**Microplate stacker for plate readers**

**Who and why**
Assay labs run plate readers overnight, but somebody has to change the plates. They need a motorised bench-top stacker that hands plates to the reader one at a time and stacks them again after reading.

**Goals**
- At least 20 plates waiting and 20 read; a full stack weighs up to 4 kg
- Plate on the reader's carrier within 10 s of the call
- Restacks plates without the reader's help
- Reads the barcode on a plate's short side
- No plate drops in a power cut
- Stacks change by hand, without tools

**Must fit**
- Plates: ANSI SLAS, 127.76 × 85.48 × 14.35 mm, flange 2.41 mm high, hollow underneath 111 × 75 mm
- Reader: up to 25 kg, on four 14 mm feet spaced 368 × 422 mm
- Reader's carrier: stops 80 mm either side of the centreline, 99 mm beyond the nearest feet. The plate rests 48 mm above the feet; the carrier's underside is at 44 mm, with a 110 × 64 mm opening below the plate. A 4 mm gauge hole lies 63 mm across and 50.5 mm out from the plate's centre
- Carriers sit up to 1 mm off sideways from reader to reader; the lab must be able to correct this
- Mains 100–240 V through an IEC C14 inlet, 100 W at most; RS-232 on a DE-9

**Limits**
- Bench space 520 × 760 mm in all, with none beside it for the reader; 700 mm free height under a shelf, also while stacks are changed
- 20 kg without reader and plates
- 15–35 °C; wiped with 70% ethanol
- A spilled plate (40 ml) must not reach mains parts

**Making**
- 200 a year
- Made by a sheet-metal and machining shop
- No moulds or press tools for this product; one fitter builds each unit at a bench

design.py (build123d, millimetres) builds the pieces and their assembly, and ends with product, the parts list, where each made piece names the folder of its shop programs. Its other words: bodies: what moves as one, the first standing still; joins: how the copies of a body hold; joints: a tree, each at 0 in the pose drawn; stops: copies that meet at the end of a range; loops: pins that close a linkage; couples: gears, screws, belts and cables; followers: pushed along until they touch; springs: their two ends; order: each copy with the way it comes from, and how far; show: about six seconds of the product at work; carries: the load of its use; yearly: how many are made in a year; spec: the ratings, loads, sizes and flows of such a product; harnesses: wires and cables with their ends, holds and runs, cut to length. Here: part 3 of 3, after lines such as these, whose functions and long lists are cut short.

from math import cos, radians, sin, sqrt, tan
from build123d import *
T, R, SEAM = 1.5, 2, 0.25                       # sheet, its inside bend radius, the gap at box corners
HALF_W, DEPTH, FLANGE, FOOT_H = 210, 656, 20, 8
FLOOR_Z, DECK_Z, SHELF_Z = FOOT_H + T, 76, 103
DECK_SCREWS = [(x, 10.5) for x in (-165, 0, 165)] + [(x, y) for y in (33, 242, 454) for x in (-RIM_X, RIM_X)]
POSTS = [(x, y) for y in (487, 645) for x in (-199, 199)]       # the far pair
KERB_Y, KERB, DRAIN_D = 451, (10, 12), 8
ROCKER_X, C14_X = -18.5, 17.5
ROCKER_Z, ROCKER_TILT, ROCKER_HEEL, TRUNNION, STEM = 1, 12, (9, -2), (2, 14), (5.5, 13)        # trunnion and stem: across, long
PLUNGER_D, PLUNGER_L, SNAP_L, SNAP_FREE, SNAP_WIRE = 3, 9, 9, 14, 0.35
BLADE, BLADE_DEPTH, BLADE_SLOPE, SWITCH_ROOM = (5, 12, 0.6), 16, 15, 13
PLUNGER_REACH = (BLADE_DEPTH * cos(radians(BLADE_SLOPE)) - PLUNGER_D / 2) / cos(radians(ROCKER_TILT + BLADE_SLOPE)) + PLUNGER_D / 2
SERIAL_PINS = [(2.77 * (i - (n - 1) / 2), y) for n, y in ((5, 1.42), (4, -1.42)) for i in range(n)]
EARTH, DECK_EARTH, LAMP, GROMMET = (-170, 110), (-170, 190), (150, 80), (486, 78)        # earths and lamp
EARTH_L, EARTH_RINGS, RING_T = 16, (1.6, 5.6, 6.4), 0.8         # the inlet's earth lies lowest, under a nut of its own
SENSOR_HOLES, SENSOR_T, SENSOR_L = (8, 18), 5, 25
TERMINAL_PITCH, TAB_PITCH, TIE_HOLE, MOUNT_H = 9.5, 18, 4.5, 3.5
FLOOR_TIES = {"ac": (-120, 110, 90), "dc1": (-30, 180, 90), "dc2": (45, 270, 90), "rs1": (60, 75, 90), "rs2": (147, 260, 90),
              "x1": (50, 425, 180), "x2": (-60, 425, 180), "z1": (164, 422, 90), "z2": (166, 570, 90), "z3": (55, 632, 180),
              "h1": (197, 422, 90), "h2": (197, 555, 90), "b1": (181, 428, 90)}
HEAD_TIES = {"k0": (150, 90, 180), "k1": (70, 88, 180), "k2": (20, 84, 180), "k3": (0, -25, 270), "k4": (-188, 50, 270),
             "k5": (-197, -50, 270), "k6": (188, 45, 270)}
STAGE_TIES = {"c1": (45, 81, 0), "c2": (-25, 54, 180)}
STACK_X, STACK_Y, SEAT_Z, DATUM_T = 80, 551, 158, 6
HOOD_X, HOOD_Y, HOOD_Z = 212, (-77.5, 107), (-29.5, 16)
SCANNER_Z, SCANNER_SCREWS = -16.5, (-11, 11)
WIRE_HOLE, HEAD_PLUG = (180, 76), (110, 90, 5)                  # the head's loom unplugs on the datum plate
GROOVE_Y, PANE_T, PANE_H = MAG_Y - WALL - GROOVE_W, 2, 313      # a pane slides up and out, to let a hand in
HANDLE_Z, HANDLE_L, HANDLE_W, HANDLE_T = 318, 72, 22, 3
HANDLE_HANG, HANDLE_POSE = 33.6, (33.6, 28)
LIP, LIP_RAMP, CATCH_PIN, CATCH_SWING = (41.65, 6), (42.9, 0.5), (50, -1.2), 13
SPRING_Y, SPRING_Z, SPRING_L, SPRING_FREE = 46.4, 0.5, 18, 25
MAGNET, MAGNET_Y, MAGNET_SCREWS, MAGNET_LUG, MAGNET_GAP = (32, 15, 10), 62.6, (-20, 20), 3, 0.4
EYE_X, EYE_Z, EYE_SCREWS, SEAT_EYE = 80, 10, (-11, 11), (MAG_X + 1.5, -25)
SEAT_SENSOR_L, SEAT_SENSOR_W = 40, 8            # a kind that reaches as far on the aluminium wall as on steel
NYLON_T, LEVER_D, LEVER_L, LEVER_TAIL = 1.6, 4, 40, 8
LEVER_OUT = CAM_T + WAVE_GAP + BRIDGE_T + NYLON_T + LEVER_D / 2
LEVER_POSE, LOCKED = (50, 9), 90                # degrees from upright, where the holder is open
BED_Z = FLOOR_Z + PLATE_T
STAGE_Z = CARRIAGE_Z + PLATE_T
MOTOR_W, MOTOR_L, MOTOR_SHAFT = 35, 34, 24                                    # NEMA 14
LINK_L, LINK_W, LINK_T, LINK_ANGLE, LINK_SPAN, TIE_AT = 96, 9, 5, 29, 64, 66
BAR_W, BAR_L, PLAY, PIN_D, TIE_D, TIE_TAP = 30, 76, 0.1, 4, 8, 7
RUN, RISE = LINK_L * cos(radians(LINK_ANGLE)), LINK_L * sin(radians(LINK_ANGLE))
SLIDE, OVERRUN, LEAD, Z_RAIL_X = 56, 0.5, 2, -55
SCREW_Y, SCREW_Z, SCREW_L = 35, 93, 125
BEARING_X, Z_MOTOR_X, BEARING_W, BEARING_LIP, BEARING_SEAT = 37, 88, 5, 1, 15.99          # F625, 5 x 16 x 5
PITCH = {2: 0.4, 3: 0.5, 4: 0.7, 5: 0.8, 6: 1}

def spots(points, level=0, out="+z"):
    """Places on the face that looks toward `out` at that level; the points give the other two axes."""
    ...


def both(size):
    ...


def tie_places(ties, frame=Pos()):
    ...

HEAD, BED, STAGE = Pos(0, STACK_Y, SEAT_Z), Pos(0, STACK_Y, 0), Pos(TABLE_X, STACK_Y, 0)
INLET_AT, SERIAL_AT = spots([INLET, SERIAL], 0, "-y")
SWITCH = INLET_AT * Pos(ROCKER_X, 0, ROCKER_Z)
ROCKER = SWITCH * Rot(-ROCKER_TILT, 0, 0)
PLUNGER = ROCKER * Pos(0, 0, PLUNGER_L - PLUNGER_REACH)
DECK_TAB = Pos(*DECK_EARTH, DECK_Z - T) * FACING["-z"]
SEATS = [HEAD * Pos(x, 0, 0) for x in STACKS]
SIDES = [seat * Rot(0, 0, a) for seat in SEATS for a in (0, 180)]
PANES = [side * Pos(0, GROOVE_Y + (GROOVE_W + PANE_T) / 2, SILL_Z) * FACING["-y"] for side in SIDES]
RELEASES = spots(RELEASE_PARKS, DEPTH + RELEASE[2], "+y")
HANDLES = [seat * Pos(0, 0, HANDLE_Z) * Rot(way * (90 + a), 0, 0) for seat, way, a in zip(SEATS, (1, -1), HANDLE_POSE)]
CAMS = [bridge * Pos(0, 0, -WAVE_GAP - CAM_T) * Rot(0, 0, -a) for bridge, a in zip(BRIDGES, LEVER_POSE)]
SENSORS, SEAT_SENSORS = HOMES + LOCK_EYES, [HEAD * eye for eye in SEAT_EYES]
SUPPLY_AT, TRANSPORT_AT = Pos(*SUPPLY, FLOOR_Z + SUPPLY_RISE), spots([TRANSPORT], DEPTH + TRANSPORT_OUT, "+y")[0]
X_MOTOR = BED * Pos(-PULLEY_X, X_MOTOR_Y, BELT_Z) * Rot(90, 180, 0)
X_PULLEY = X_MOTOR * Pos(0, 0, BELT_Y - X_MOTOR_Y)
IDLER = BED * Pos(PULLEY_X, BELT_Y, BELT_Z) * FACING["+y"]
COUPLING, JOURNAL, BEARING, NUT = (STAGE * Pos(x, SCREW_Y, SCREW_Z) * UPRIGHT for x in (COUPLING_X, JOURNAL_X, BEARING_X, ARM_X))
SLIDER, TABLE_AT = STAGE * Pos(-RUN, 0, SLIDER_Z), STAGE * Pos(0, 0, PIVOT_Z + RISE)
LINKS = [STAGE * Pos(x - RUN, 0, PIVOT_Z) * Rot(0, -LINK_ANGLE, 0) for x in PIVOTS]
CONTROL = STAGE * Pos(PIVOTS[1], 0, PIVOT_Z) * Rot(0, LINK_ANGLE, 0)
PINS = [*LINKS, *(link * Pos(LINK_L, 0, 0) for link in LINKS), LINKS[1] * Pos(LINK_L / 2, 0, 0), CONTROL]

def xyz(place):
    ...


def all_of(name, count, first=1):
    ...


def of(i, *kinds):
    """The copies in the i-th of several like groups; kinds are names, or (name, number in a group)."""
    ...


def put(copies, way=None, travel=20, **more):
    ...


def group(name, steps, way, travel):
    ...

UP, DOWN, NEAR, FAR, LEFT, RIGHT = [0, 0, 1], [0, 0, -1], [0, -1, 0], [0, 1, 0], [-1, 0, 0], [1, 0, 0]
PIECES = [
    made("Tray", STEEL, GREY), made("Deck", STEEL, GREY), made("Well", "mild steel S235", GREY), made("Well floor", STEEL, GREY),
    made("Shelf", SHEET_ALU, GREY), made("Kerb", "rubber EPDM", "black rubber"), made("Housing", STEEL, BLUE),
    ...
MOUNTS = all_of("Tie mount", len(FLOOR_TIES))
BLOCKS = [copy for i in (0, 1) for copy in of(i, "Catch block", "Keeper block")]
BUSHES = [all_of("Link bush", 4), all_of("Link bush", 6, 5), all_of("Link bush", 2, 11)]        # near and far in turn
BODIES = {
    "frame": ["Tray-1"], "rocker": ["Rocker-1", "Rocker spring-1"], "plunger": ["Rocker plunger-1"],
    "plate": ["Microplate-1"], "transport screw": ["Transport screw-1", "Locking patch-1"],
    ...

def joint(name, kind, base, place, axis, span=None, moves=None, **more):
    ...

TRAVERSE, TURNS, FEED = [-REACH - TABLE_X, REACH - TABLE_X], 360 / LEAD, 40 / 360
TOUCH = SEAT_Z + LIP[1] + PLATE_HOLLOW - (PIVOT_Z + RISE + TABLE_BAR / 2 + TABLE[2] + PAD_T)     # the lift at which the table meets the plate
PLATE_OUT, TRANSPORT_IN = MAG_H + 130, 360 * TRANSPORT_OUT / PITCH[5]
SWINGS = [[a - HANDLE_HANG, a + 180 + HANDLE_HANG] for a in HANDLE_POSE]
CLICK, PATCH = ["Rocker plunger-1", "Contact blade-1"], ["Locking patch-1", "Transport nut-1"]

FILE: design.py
JOINTS = [
    joint("rocker", "hinge", "frame", SWITCH, RIGHT, [0, 2 * ROCKER_TILT], holds_by=CLICK),
    joint("plunger", "slide", "rocker", PLUNGER, xyz(Rot(ROCKER.orientation) * Pos(0, 0, 1)), [0, PLUNGER_REACH - BLADE_DEPTH + PLAY]),
    joint("pulley", "hinge", "frame", X_PULLEY, FAR, [x / FEED for x in TRAVERSE]), joint("idler", "hinge", "frame", IDLER, FAR),
    joint("traverse", "slide", "frame", STAGE * Pos(0, 0, BED_Z + 5), RIGHT, TRAVERSE, "carriage"),
    joint("transport screw", "screw", "frame", TRANSPORT_AT, NEAR, [-TRANSPORT_IN / 2, TRANSPORT_IN], pitch=PITCH[5], comes_out=True,
          after={"pulley": TRAVERSE[0] / FEED}, holds_by=PATCH),
    joint("screw", "hinge", "carriage", COUPLING, LEFT, [-OVERRUN * TURNS, SLIDE * TURNS]),
    joint("slider", "slide", "carriage", SLIDER, RIGHT, [-OVERRUN, SLIDE]),
    *(joint(f"links {i + 1}", "hinge", "slider", LINKS[i], NEAR) for i in (0, 1)),
    joint("table", "hinge", "links 2", PINS[3], NEAR), joint("control arm", "hinge", "carriage", CONTROL, NEAR),
    *(joint(f"holder {i + 1}", "hinge", "frame", CAMS[i], FAR, [-a, LOCKED - a], holds_by=of(i, "Wave washer", "Holder cam"))
      for i, a in enumerate(LEVER_POSE)),
    # Only the holder must open first: a magazine lifts off with its plates lying on the catches
    *(joint(f"magazine {i + 1}", "slide", "frame", SEATS[i], UP, [0, 60], loose=True, after={f"holder {i + 1}": -a, "plate": PLATE_OUT})
      for i, a in enumerate(LEVER_POSE)),
    *(joint(f"handle {i + 1}", "hinge", f"magazine {i + 1}", HANDLES[i], (LEFT, RIGHT)[i], SWINGS[i], holds_by=[f"Handle washer-{2 * i + 1}", f"Handle-{i + 1}"])
      for i in (0, 1)),
    *(joint(f"pane {i + 1}", "slide", f"magazine {i // 2 + 1}", pane, UP, [0, PANE_H], comes_out=True) for i, pane in enumerate(PANES)),
    *(joint(f"release clamp {i + 1}", "slide", "frame", park, FAR, [0, 30], loose=True) for i, park in enumerate(RELEASES)),
    *(joint(f"catch {i + 1}", "hinge", f"magazine {i // 2 + 1}", side * Pos(0, *CATCH_PIN), (LEFT, RIGHT)[i % 2], [0, CATCH_SWING])
      for i, side in enumerate(SIDES)),
    joint("plate", "slide", "carriage", SEATS[1] * Pos(0, 0, LIP[1]), UP, [-TOUCH, PLATE_OUT], loose=True)]


def magazine_steps(i):
    steps = []
    for k, (across, back) in enumerate(((RIGHT, LEFT), (LEFT, RIGHT)), 2 * i):
        pins, fittings = of(k, ("Catch pin", 2)), [put(of(i, "Keeper pin", "Key pin"), NEAR)] * (k % 2)
        steps += [{"group": f"sill {k + 1}", "steps": [put(BLOCKS[k]), *fittings, put(of(k, "Catch spring"), DOWN, 30),
                                                       put(of(k, "Catch"), DOWN), put(pins[0], across, 35), put(pins[1], back, 35)]},
                  {"group": f"wall {k + 1}", "steps": [put(of(k, "Side wall")), put(of(k, "Handle nut"), back, 8)]}]
    a, b = 2 * i + 1, 2 * i + 2
    return steps + [put(f"@wall {a}"), put([f"@sill {a}", f"@sill {b}"], DOWN, 50), put(f"@wall {b}", UP, 60),
                    put(of(i, ("Block screw", 4)), DOWN, 35), put(of(i, "Top frame"), UP), put(of(i, ("Top screw", 4)), UP),
                    put(f"Handle washer-{a}", RIGHT), put(f"Handle washer-{b}", LEFT), put(of(i, "Handle"), (NEAR, FAR)[i], 80),
                    put(f"Handle pivot-{a}", RIGHT), put(f"Handle pivot-{b}", LEFT), put(f"Handle screw-{a}", RIGHT), put(f"Handle screw-{b}", LEFT),
                    put(of(i, ("Pane", 2)), UP, PANE_H)]


def link_steps(i):
    near, far = of(i, ("Link", 2))
    return [put(near), put(BUSHES[i][::2], FAR), put(of(i, "Link tie"), FAR), put(f"Tie screw-{2 * i + 1}", NEAR),
            *group(f"far link {i + 1}", [put(far), put(BUSHES[i][1::2], NEAR)], FAR, 20), put(f"Tie screw-{2 * i + 2}", FAR)]


def holder_steps(i):
    tilt = radians(LEVER_POSE[i])
    return [put(of(i, "Holder bridge")), put(of(i, "Cam stop"), NEAR), put(of(i + 2, "Sensor"), FAR), put(of(i + 2, ("Sensor screw", 2)), FAR),
            put(of(i, "Wave washer"), FAR), put(of(i, "Holder cam"), FAR, 30), put(of(i, "Lever washer"), NEAR),
            put(of(i, "Lever"), [sin(tilt), 0, cos(tilt)], 25)]


# Studs, tabs and the well are welded on, and clinch nuts pressed in, before the powder coat
ORDER = [
    put("Tray-1"), put("Earth stud-1", UP), put(all_of("Floor nut", 4, 5), DOWN), put(all_of("Floor nut", 4), UP, 100),
    *(put(nut, path=[[0, 0, -6], [-x / 4, (DEPTH / 2 - y) / 8, 0], [0, 0, 45]])
      for nut, (x, y) in zip(all_of("Deck nut", 9) + all_of("Post nut", 4), DECK_SCREWS + POSTS)),
    put(all_of("Inlet nut", 2), path=[[0, 40, 0], [0, 0, 90]]), put("Transport nut-1", path=[[0, -40, 0], [0, 0, 90]]), put(all_of("Standoff", 4), DOWN),
    put("Kerb-1", path=[[0, 0, 20], [0, 120, 0], [0, 0, 90]]), put(MOUNTS, path=[[0, 0, 40], [-20, -10, 0], [0, 0, 60]]),
    put(all_of("Foot", 4), DOWN), put(all_of("Foot screw", 4), DOWN),
    put(["Inlet-1", *BODIES["rocker"], *CLICK], NEAR, 45), put(all_of("Inlet screw", 2), NEAR),
    put("Serial socket-1", NEAR), put(all_of("Jack post", 2), NEAR), put(all_of("Jack nut", 2), FAR), put("Lamp-1", FAR), put("Side grommet-1", RIGHT),
    put(all_of("Supply spacer", 2), UP, 90), put("Supply-1", UP, 90), put(all_of("Supply screw", 2), DOWN),
    *(put(copy, UP) for copy in ("Toothed washer-1", "Earth nut-1", "Toothed washer-2", "Earth nut-2")),
    put("Board-1", UP, 90), put(all_of("Board screw", 4), UP),
    *group("bed", [
        put("Bed-1"), put("Traverse rail-1", UP), put(all_of("Traverse rail screw", 6), UP), put("Traverse block-1", RIGHT, 80),
        put("Traverse motor plate-1", UP), put(all_of("Motor plate screw", 2), DOWN), put(["Motor-1", "Motor shaft-1"], NEAR, 30),
        put(all_of("Motor screw", 4), FAR), put("Pulley-1", FAR), put("Set screw-1", UP, 10),
        put("Idler bracket-1", UP), put(all_of("Idler bracket screw", 2), UP), put(["Idler hub-1", "Idler-1"], FAR, 12), put("Idler screw-1", FAR),
        put("Idler nut-1", NEAR, 10), put("Sensor-1", UP), put(of(0, ("Sensor screw", 2)), UP)], UP, 110),
    put(all_of("Bed screw", 4), UP),
    {"group": "carriage", "steps": [
        put("Carriage-1"), put("Stop pin-1", DOWN), put("Lift rail-1", UP), put(all_of("Lift rail screw", 5), UP), put("Lift block-1", LEFT, 60),
        put("Sensor-2", UP), put(of(1, ("Sensor screw", 2)), UP),
        *group("bearing", [put("Bearing plate-1"), put(["Bearing outer ring-1", "Bearing inner ring-1"], RIGHT)], UP, 80),
        *group("clevis", [put("Clevis-1"), put(BUSHES[2][0], FAR, 8), put(BUSHES[2][1], NEAR, 8)], UP, 20), put(all_of("Stage screw", 4, 3), DOWN),
        *group("slider", [put("Nut arm-1"), put("Lead nut-1", LEFT), put(all_of("Nut screw", 2), LEFT), put("Slider-1", LEFT),
                          put(all_of("Arm screw", 2), RIGHT)], UP, 60),
        put(all_of("Slider screw", 4), UP, 30), put("Lead screw-1", LEFT, 130), put("Journal nut-1", RIGHT),
        *group("lift motor", [put("Lift motor plate-1"), put(["Motor-2", "Motor shaft-2"], RIGHT, 30), put(of(1, ("Motor screw", 4)), LEFT),
                              put(["Motor hub-1", "Coupling-1", "Screw hub-1"], LEFT), put("Set screw-3", UP, 8)], RIGHT, 20),
        put(all_of("Stage screw", 2), DOWN), put("Set screw-2", UP, 8)]},
    put("@carriage", path=[[0, 0, 35], [-20, -18, 0], [0, 0, 90]]),
    put(all_of("Carriage washer", 4), UP), put(all_of("Carriage screw", 4), UP), put(BODIES["transport screw"], FAR),
    put("Belt-1", in_place="wound"),            # an endless belt, slipped over pulleys and carriage with the idler slack
    put("Belt clamp-1", UP), put(all_of("Clamp screw", 2), UP),
    put("Control arm-1", UP, 40), put("Link pin-6", NEAR, 45), put(of(5, ("Pin clip", 2)), UP, 8),
    *(step for i in (1, 0) for step in group(f"links {i + 1}", link_steps(i), UP, 60)),
    put("Table bar-1", UP), put(all_of("Link pin", 5), NEAR, 45), put(all_of("Pin clip", 10), UP, 8), put("Table-1", UP), put(all_of("Table screw", 2), UP),
    put("Table pad-1", UP),
    *group("shelf", [put("Shelf-1"), put("Middle post-1", UP), put("Middle post screw-1", DOWN)], UP, 70), put(all_of("Post", 4), UP),
    *group("datum", [put("Datum plate-1"),
                     put(all_of("Electromagnet", 4) + all_of("Stack sensor", 2) + all_of("Seat sensor", 2) + all_of("Holder stay", 4), UP),
                     put(all_of("Magnet screw", 8) + all_of("Stack sensor screw", 4) + all_of("Sensor screw", 4, 9), UP),
                     put(all_of("Stay screw", 4), DOWN)], UP, 30),
    put(all_of("Post screw", 4), UP, 70),
    *group("housing", [put("Housing-1"), put("Scanner-1", RIGHT), put(all_of("Scanner screw", 2), LEFT)], UP, 70),
    put(all_of("Housing screw", 2), RIGHT), put(all_of("Housing screw", 2, 3), LEFT),
    *(step for i in (0, 1) for step in group(f"magazine {i + 1}", magazine_steps(i), UP, 380)),
    *(step for i in (0, 1) for step in group(f"holder {i + 1}", holder_steps(i), NEAR, 30)), put(all_of("Bridge screw", 4), NEAR),
    {"group": "deck", "steps": [put("Deck-1"), put(["Well-1", "Earth tab-1"] + all_of("Socket nut", 4), DOWN), put("Well floor-1", DOWN)]},
    put("@deck", path=[[0, 0, 45], [0, -60, 0]]), put(all_of("Deck washer", 9), UP), put(all_of("Deck screw", 9), UP),
    put(all_of("Socket", 4), UP), put(all_of("Socket screw", 4), UP, 35),
    *(step for i in (0, 1) for step in group(f"release clamp {i + 1}", [put(of(i, "Release clamp")), put(of(i, ("Release magnet", 2)), FAR)], FAR, 20)),
    put("Alignment pin-1", UP, 25), put("Microplate-1", UP, 360)]


def end(copy, by, place, out, **more):
    return {"on": copy, "by": by, "at": xyz(place), "out": out, **more}


def plug(ref):
    return {"board": "Board-1", "ref": ref}


def ties(*names):
    holds = {name: {"tie": copy, "at": xyz(place * Pos(0, 0, 2.5)), "along": xyz(Rot(place.orientation) * Pos(1, 0, 0))}
             for table, frame, copies in ((FLOOR_TIES, Pos(0, 0, FLOOR_Z + MOUNT_H), MOUNTS), (HEAD_TIES, HEAD, ["Datum plate-1"] * len(HEAD_TIES)),
                                          (STAGE_TIES, STAGE * Pos(0, 0, STAGE_Z), ["Carriage-1"] * len(STAGE_TIES)))
             for name, place, copy in zip(table, tie_places(table, frame), copies)}
    return {name: holds[name] for name in names}


def leads(size, *units, source="board"):
    """Wires from a plug, pin after pin: each unit is (end, (net, colour, amps), ...)."""
    pins = [(net, f"{unit}.{k}", colour, amps) for unit, *wires in units for k, (net, colour, amps) in enumerate(wires, 1)]
    return [[net, f"{source}.{pin}", to, f"{size} {colour}", amps] for pin, (net, to, colour, amps) in enumerate(pins, 1)]


def coils(axis):
    return "motor", *((axis + net, colour, 0.8) for net, colour in zip(("B1", "A1", "A2", "B2"), ("black", "green", "red", "blue")))


def eye(net):
    return net.lower(), ("+24V", "brown", 0.01), ("GND", "blue", 0.01), (net, "black", 0.01)


def eyes(kind):
    """Two like sensors, which share the pins of their supply."""
    return [("+24V", "brown", 0.02), ("GND", "blue", 0.02), (kind + "1", "black", 0.01), (kind + "2", "white", 0.01)]


def terminals(middle, way):
    return end("Supply-1", "ferrule", SUPPLY_AT * Pos(middle * TERMINAL_PITCH, -49.5, 11.5), NEAR, row=way, pitch=TERMINAL_PITCH)


def earth_ring(k, out, **more):
    return end("Earth stud-1", "ring M4", Pos(*EARTH, FLOOR_Z + EARTH_RINGS[k]), out, row=UP, **more)


def sensor_plug(k, out, across=FAR):
    return end(f"Sensor-{k + 1}", "JST ZH 3", SENSORS[k] * Pos(-SENSOR_L, 0, SENSOR_T / 2), out, row=across)


def head_plug(out, mate):
    return {"by": "DF11 20", "at": over(*HEAD_PLUG), "out": out, "row": FAR, "mates": mate}


def over(x, y, z):
    return xyz(HEAD * Pos(x, y, z))


SCANNER_LOOP = [[225, 482, 71], [252, 468, 42], [272, 462, 14], [286, 478, 5], [294, 496, 22], [290, 505, 55], [266, 512, 86], [243, 535, 104]]
WIRED, KERB_TOP, HEAD_EYES = "Table screw-1", FLOOR_Z + KERB[1] + 6, ("LOCK", "STACK", "SEAT")
COILS = [(f"magnet{k + 1}", ("+24V", "red", 0.42), (f"MAG{k // 2 + 1}", "black", 0.42)) for k in range(4)]
HARNESSES = [
    {"name": "Mains", "after": "Toothed washer-1",
     "ends": {"inlet": end("Inlet-1", "spade 4.8", INLET_AT * Pos(0, 0, -32), FAR, row=RIGHT, pitch=TAB_PITCH), "supply": terminals(-1, RIGHT),
              "earth": earth_ring(0, NEAR), "bond": earth_ring(1, RIGHT, after="Earth nut-1")},
     "holds": ties("ac"), "runs": [["inlet", 78, "ac", 65, "supply"], ["ac", 75, "earth"], ["ac", 50, "bond"]],
     "wires": [["L", "inlet.2", "supply.1", "0.75 mm2 brown", 0.5], ["N", "inlet.3", "supply.2", "0.75 mm2 blue", 0.5],
               ["PE", "earth.1", "inlet.1", "0.75 mm2 green-yellow"], ["PE", "bond.1", "supply.3", "0.75 mm2 green-yellow"]]},
    {"name": "Deck earth", "after": "Earth nut-1",
     "ends": {"bond": earth_ring(2, FAR), "deck": end("Earth tab-1", "spade 6.3", DECK_TAB * Pos(0, 7, 5.4), NEAR, row=RIGHT)},
     "runs": [["bond", 150, "deck"]], "wires": [["PE", "bond.1", "deck.1", "0.75 mm2 green-yellow"]]},
    {"name": "Supply", "after": "Board screw-1",
     "ends": {"board": plug("J1"), "out": terminals(1.5, LEFT)},
     "holds": ties("dc1", "dc2"), "runs": [["out", 74, "dc1", 130, "dc2", 70, "board"]],
     "wires": leads("AWG20", ("out", ("VIN", "red", 2), ("GND", "black", 2)))},
    {"name": "Serial", "after": "Board screw-1",
     "ends": {"board": plug("J2"), "host": end("Serial socket-1", "solder", SERIAL_AT * Pos(0, 0, -6), FAR,
                                               pins={str(k): xyz(SERIAL_AT * Pos(*SERIAL_PINS[k - 1], -6)) for k in (2, 3, 5)})},
     "holds": ties("rs1", "rs2"), "runs": [["host", 90, "rs1", 220, "rs2", 60, "board"]],
     "wires": [["HOST_TX", "board.1", "host.3", "AWG26 white"], ["HOST_RX", "board.2", "host.2", "AWG26 yellow"], ["GND", "board.3", "host.5", "AWG26 black"]]},
    {"name": "Traverse", "after": WIRED,
     "ends": {"board": plug("J3"), "motor": end("Motor-1", "lead", X_MOTOR * Pos(-MOTOR_W / 2, 0, 4 - MOTOR_L), RIGHT)},
     "holds": ties("x1", "x2"), "runs": [["board", 62, "x1", 115, "x2", 70, [-85, KERB_Y, KERB_TOP], "motor"]], "wires": leads("AWG26", coils("X"))},
    {"name": "Carriage", "after": WIRED,
     "ends": {"board": plug("J4"), "motor": end("Motor-2", "lead", STAGE * Pos(Z_MOTOR_X + MOTOR_L - 4, SCREW_Y + MOTOR_W / 2, SCREW_Z), FAR),
              "xhome": {**sensor_plug(0, RIGHT), "after": "Bed screw-1"}, "zhome": sensor_plug(1, LEFT)},
     "holds": ties("z1", "z2", "z3", "c1", "c2"),
     "runs": [["board", 80, "z1", 160, [165, KERB_Y, KERB_TOP], "z2", 165, [160, 625, 13], "z3", 200, [0, 632, 28], "c1", 105, "motor"],
              ["z2", 45, "xhome"], ["c1", 95, "c2", 65, "zhome"]],
     "wires": leads("AWG26 flex", coils("Z"), eye("ZHOME"), eye("XHOME"))},
    {"name": "Riser", "after": "Post screw-1",
     "ends": {"board": plug("J5"), "head": head_plug(RIGHT, "Head.riser"), "lamp": end("Lamp-1", "lead", spots([LAMP], DEPTH - 12, "+y")[0], NEAR)},
     "holds": ties("h1", "h2", "k0"),
     "runs": [["board", 78, "h1", 145, [197, KERB_Y, KERB_TOP], "h2"], ["k0", 38, "head"], ["h2", 145, over(WIRE_HOLE[0] - 6, WIRE_HOLE[1], -120), "lamp"],
              {"via": ["h2", 245, over(*WIRE_HOLE, -110), over(*WIRE_HOLE, -10), over(*WIRE_HOLE, 2), "k0"], "cover": "braid"}],
     "wires": leads("AWG26", ("head", *(wire for coil in COILS for wire in coil[1:]), *(wire for kind in HEAD_EYES for wire in eyes(kind))),
                    ("lamp", ("LAMP_A", "red", 0.01), ("LAMP_K", "black", 0.01)))},

    {"name": "Head", "after": "Stay screw-1",
     "ends": {"riser": head_plug(LEFT, "Riser.head"),
              **{f"magnet{k + 1}": end(f"Electromagnet-{k + 1}", "lead", HEAD * Pos(way * (MAGNET[0] / 2 - STACK_X), y, MAGNET[2] - 2), [way, 0, 0])
                 for k, (way, y) in enumerate((way, y) for way in (1, -1) for y in (MAGNET_Y, -MAGNET_Y))},
              "lock1": sensor_plug(2, LEFT, UP), "lock2": sensor_plug(3, LEFT, UP),
              **{f"seat{i + 1}": end(f"Seat sensor-{i + 1}", "JST ZH 3", place * Pos(-SEAT_SENSOR_L, 0, SEAT_SENSOR_W / 2), out, row=FAR)
                 for i, (place, out) in enumerate(zip(SEAT_SENSORS, (LEFT, RIGHT)))},
              **{f"stack{i + 1}": end(f"Stack sensor-{i + 1}", "JST PH 3", HEAD * Pos(x, 7, EYE_Z), FAR, row=RIGHT)
                 for i, x in enumerate(both(STACK_X + EYE_X))}},
     "holds": ties("k1", "k2", "k3", "k4", "k5", "k6"),
     "runs": [["riser", 38, "k1", 55, "k2", 120, "k3"], ["k2", 93, "magnet1"], ["k1", 52, over(50, 76, 6), "magnet3"], ["k4", 55, "stack1"], ["k6", 50, "stack2"],
              {"via": ["k2", 230, over(-150, 80, 3), "k4"], "cover": "braid"}, ["k1", 160, over(60, 81, 4), over(100, 75, 4), over(150, 66, 4), over(182, 60, 4), "k6"],
              ["k4", 85, over(-204, -12, 5), "seat1"], ["k6", 80, over(204, -12, 4), "seat2"],
              ["k4", 107, over(-190, SEAT_EYE[1], 11), "k5", 105, over(-160, -68, 9), over(-135, -68, 10), over(-128, -58, 17), "lock1"],
              ["k3", 108, over(0, -64, 7), over(-20, -69, 9), "magnet2"], ["k3", 108, over(0, -64, 7), over(20, -69, 9), "magnet4"],
              ["k3", 103, over(0, -64, 10), over(20, -67, 12), over(31, -58, 17), "lock2"]],
     "wires": leads("AWG26", *COILS, source="riser") + [
         [net, f"riser.{9 + 4 * n + pin}", f"{unit}.{k}", f"AWG28 {colour}", amps] for n, kind in enumerate(HEAD_EYES) for i in (0, 1)
         for unit, *wires in [eye(f"{kind}{i + 1}")] for k, (pin, (net, colour, amps)) in enumerate(zip((0, 1, 2 + i), wires), 1)]},
    {"name": "Scanner", "after": "Housing screw-1",
     "ends": {"board": {**plug("J6"), "fitted_in_place": True}, "scanner": end("Scanner-1", "lead", HEAD * Pos(HOOD_X + 29, -6, SCANNER_Z - 8.5), DOWN)},
     "holds": {**ties("b1"), "wall": {"by": "Side grommet-1", "at": [HALF_W - T / 2, *GROMMET], "along": RIGHT}},
     "runs": [["board", 88, "b1", 108, "wall"], {"via": ["wall", 280, *SCANNER_LOOP, "scanner"], "dressed": True}],
     "cables": [{"kind": "4x0.14 cable", "d": 3.5, "from": "board", "to": "scanner", "cores": [
         [net, str(pin), str(pin), colour, 0.1] for pin, (net, colour) in enumerate(zip(("+5V", "GND", "SCAN_TX", "SCAN_RX"), ("red", "black", "white", "green")), 1)]}]}]


def lift(height, seconds, loaded=True):
    move = {"screw": (RUN - sqrt(LINK_L ** 2 - (RISE + height) ** 2)) * TURNS, "plate": height - TOUCH + 0.4 if loaded else 0}
    return {"move": move, "seconds": seconds, "steady": True}


def catches(i, angle):
    return {"move": {f"catch {2 * i + k}": angle for k in (1, 2)}, "seconds": 0.2}


HEIGHTS = [(TOUCH + 2) * k / 6 for k in range(7)]
SHOW = [{"move": {f"holder {i + 1}": LOCKED - a for i, a in enumerate(LEVER_POSE)}, "seconds": 0.5}, {"light": True, "seconds": 0.2},
        lift(TOUCH, 0.7, False), lift(HEIGHTS[6], 0.1), catches(1, CATCH_SWING), lift(HEIGHTS[5], 0.2), lift(HEIGHTS[4], 0.2), catches(1, 0),
        *(lift(h, 0.2) for h in HEIGHTS[3::-1]), {"move": {"pulley": -2 * STACK_X / FEED}, "seconds": 1.2}, *(lift(h, 0.2) for h in HEIGHTS[1:5]),
        catches(0, CATCH_SWING), lift(HEIGHTS[5], 0.2), lift(HEIGHTS[6], 0.2), catches(0, 0), lift(TOUCH, 0.1, False), lift(0, 0.7, False)]

UPRIGHT_HANDLE = 90 + HANDLE_POSE[0]
ACTS = [
    {"act": "unlock holder", "joint": "holder 1", "from": LOCKED - LEVER_POSE[0], "to": -LEVER_POSE[0], "grip": "Lever-1", "hold": "Tray-1",
     "at": xyz(CAMS[0] * Pos(0, LEVER_L - LEVER_TAIL - 4, LEVER_OUT)), "by": ["Wave washer-1", ["Lever washer-1", "Holder bridge-1"]],
     "curve": [[40, 15], [25, 9], [15, 7.5], [-48, 7.5], [-50, 12]], "source": "worked"},
    {"act": "raise handle", "joint": "handle 1", "from": 0, "to": UPRIGHT_HANDLE, "grip": "Handle-1", "hold": "Side wall-1",
     "at": xyz(HANDLES[0] * Pos(0, 0, HANDLE_L + HANDLE_T / 2)), "by": ["Handle washer-1", "Handle washer-2"],
     "curve": [[0, 7.5], [3, 6.5], [UPRIGHT_HANDLE, 6.3]], "source": "worked"},
    {"act": "lift", "joint": "magazine 1", "from": 0, "to": 60, "grip": "Handle-1", "hold": "Tray-1",
     "at": xyz(HANDLES[0] * Pos(0, 0, HANDLE_L + HANDLE_T / 2)), "by": [], "curve": [[0, 0], [0.5, 14.5], [60, 14.5]], "source": "worked"},
    {"act": "lift pane", "joint": "pane 4", "from": 0, "to": PANE_H, "grip": "Pane-4", "hold": "Side wall-3",
     "at": xyz(PANES[3] * Pos(0, PANE_H - 4, PANE_T / 2)), "by": [], "curve": [[0, 0], [0.5, 0.8], [PANE_H, 0.8]], "source": "worked"},
    # With both panes out, a hand takes the plate through the windows and lowers it; the first plates go in from below, over a spare one
    {"act": "load plate", "joint": "plate", "from": PLATE_OUT, "to": 0, "grip": "Microplate-1", "hold": "Tray-1",
     "at": xyz(SEATS[1] * Pos(0, 0, LIP[1] + 9)), "by": [], "curve": [[PLATE_OUT, -0.64], [0, -0.64]], "source": "worked"},
    {"act": "lock holder", "joint": "holder 2", "from": -LEVER_POSE[1], "to": LOCKED - LEVER_POSE[1], "grip": "Lever-2", "hold": "Tray-1",
     "at": xyz(CAMS[1] * Pos(0, LEVER_L - LEVER_TAIL - 4, LEVER_OUT)), "by": ["Wave washer-2", ["Lever washer-2", "Holder bridge-2"]],
     "curve": [[-9, 9], [-7, 7.5], [55, 7.5], [70, 16], [79, 15], [81, 20]], "source": "worked"},
    {"act": "fold handle", "joint": "handle 2", "from": 90 + HANDLE_POSE[1], "to": SWINGS[1][0], "grip": "Handle-2", "hold": "Side wall-3",
     "at": xyz(HANDLES[1] * Pos(0, 0, HANDLE_L + HANDLE_T / 2)), "by": ["Handle washer-3", "Handle washer-4"],
     "curve": [[118, 7.5], [115, 6.3], [-4, 6.1], [-5.6, 10]], "source": "worked"},
    {"act": "take release clamp", "joint": "release clamp 2", "from": 0, "to": 30, "grip": "Release clamp-2", "hold": "Tray-1",
     "at": xyz(RELEASES[1] * Pos(30, 0, -3)), "by": of(1, ("Release magnet", 2)), "curve": [[0, 30], [1, 12], [3, 3], [10, 0.2], [30, 0]], "source": "worked"},
    {"act": "undo transport screw", "joint": "transport screw", "from": TRANSPORT_IN, "to": 0, "grip": "Transport screw-1", "hold": "Tray-1",
     "at": xyz(TRANSPORT_AT * Pos(0, 0, 9.5)), "by": [PATCH, ["Transport screw-1", "Tray-1"]],
     "curve": [[TRANSPORT_IN, 300], [TRANSPORT_IN - 20, 130], [TRANSPORT_IN - 450, 200], [495, 200], [0, 125]], "source": "worked"},
    {"act": "key press", "joint": "rocker", "from": 0, "to": 24, "grip": "Rocker-1", "hold": "Tray-1", "at": xyz(INLET_AT * Pos(ROCKER_X, -7, 6)),
     "by": ["Rocker spring-1", CLICK], "curve": [[0, 0], [0.5, 5], [10.5, 3.4], [12, 0.7], [13.5, -1.7], [23.5, -2.8], [24, 5]], "source": "worked"}]

product = {
    "name": "Microplate stacker",
    "yearly": 200,
    "pieces": {name: piece for entry in PIECES for name, piece in entry.items()},
    "bodies": BODIES,
    "joins": [
        ["Well-1", "Deck-1", "weld"], ["Well floor-1", "Well-1", "weld"],       # tight seams, all round
        ["Earth tab-1", "Deck-1", "weld"], *([nut, "Deck-1", "press"] for nut in all_of("Socket nut", 4)),
        *([nut, "Tray-1", "press"] for nut in of(0, ("Deck nut", 9), ("Floor nut", 8), ("Post nut", 4), ("Inlet nut", 2), ("Standoff", 4), "Transport nut")),
        ["Lamp-1", "Tray-1", "snap"], ["Earth stud-1", "Tray-1", "weld"], *([copy, "Tray-1", "glue"] for copy in MOUNTS + ["Kerb-1"]),
        ["Alignment pin-1", "Datum plate-1", "rests"],
        *([disc, f"Release clamp-{i + 1}", "glue"] for i in (0, 1) for disc in of(i, ("Release magnet", 2))),
        ["Stop pin-1", "Carriage-1", "press"], ["Bearing outer ring-1", "Bearing plate-1", "press"], ["Table pad-1", "Table-1", "glue"],
        *([copy, f"Link-{2 * i + k % 2 + 1}", "press"] for i in (0, 1) for k, copy in enumerate(BUSHES[i])), *([copy, "Clevis-1", "press"] for copy in BUSHES[2]),
        *([pin, bar, "glue"] for i, bar in enumerate(("Slider-1", "Table bar-1", "Control arm-1")) for pin in of(i, ("Link pin", 2))),   # retaining compound
        *([*of(i, "Key pin", "Keeper block"), "press"] for i in (0, 1)),
        *([*of(k, "Handle nut", "Side wall"), "press"] for k in range(4)),
        *([*of(i, "Cam stop", "Holder bridge"), "press"] for i in (0, 1)),
        *([*of(i, "Lever", "Holder cam"), "press"] for i in (0, 1))],
    "joints": JOINTS,
    "stops": [
        *({"joint": "rocker", "at": limit, "between": ["Rocker-1", "Inlet-1"]} for limit in (0, 2 * ROCKER_TILT)),
        *({"joint": "traverse", "at": limit, "between": ["Stop pin-1", "Bed-1"]} for limit in TRAVERSE),
        *({"joint": "slider", "at": limit, "between": ["Nut arm-1", "Carriage-1"]} for limit in (-OVERRUN, SLIDE)),
        *({"joint": f"holder {i + 1}", "at": limit - a, "between": of(i, "Holder cam", "Cam stop")}
          for i, a in enumerate(LEVER_POSE) for limit in (0, LOCKED)),
        *({"joint": f"handle {i + 1}", "at": limit, "between": [f"Handle-{i + 1}", f"Side wall-{2 * i + 1}"]} for i in (0, 1) for limit in SWINGS[i]),
        *({"joint": f"pane {k + 1}", "at": 0, "between": [f"Pane-{k + 1}", BLOCKS[k]]} for k in range(4)),
        {"joint": "transport screw", "at": TRANSPORT_IN, "between": ["Transport screw-1", "Tray-1"]},
        *({"joint": f"catch {k + 1}", "at": limit, "between": [f"Catch-{k + 1}", BLOCKS[k]]} for k in range(4) for limit in (0, CATCH_SWING))],
    "loops": [{"between": ["links 1", "table"], "at": xyz(PINS[2]), "axis": NEAR}, {"between": ["control arm", "links 2"], "at": xyz(PINS[4]), "axis": NEAR}],
    "couples": [
        {"follows": "slider", "drive": "screw", "ratio": 1 / TURNS, "between": ["Lead nut-1", "Lead screw-1"]},
        {"follows": "idler", "drive": "pulley", "between": ["Idler-1", "Pulley-1"], "belt": "Belt-1"},
        {"follows": "traverse", "drive": "pulley", "ratio": FEED, "between": ["Belt clamp-1", "Pulley-1"], "belt": "Belt-1"}],
    "followers": [{"joint": "plunger", "between": CLICK, "toward": -1}],
    "springs": [{"copy": f"Catch spring-{k + 1}", "from": [f"catch {k + 1}", xyz(side * Pos(0, SPRING_Y, SPRING_Z))],
                 "to": [f"magazine {k // 2 + 1}", xyz(side * Pos(0, SPRING_Y, SPRING_Z + SPRING_L))]} for k, side in enumerate(SIDES)]
    + [{"copy": "Rocker spring-1", "from": ["plunger", xyz(PLUNGER)], "to": ["rocker", xyz(PLUNGER * Pos(0, 0, SNAP_L))]}],
    "carries": [{"on": all_of("Socket", 4), "newtons": 250}],           # the reader
    "spec": {
        "size": [460, 682, 510], "grams": 17000, "volts": 230, "watts": 100, "range_c": [15, 35],       # rated input; it draws about 45 W
        # The top frame is the mouth of the shaft, a nest whose floor is the catches
        "mates": [["Microplate-1", "SBS plate"], ["Microplate-1", "wells 96"], ["Top frame-1", "SBS nest"]],
        "wetted": ["Microplate-1"], "meets": ["water", "ethanol"],
        # Rated is what a stepper pulls when it runs slowly, which is less than it holds
        "work": [{"drive": "screw", "by": "motor", "out": "slider", "travel": SLIDE, "newtons": 90, "rated": 140},
                 {"drive": "pulley", "by": "motor", "out": "traverse", "travel": 2 * STACK_X, "newtons": 10, "rated": 140}],
        "loads": [{"on": copy, "newtons": newtons, "way": DOWN} for copy, newtons in (("Table pad-1", 50), ("Catch-1", 25), ("Catch-2", 25))],
        "acts": ACTS},
    "harnesses": HARNESSES,
    "order": ORDER,
    "show": SHOW,
}
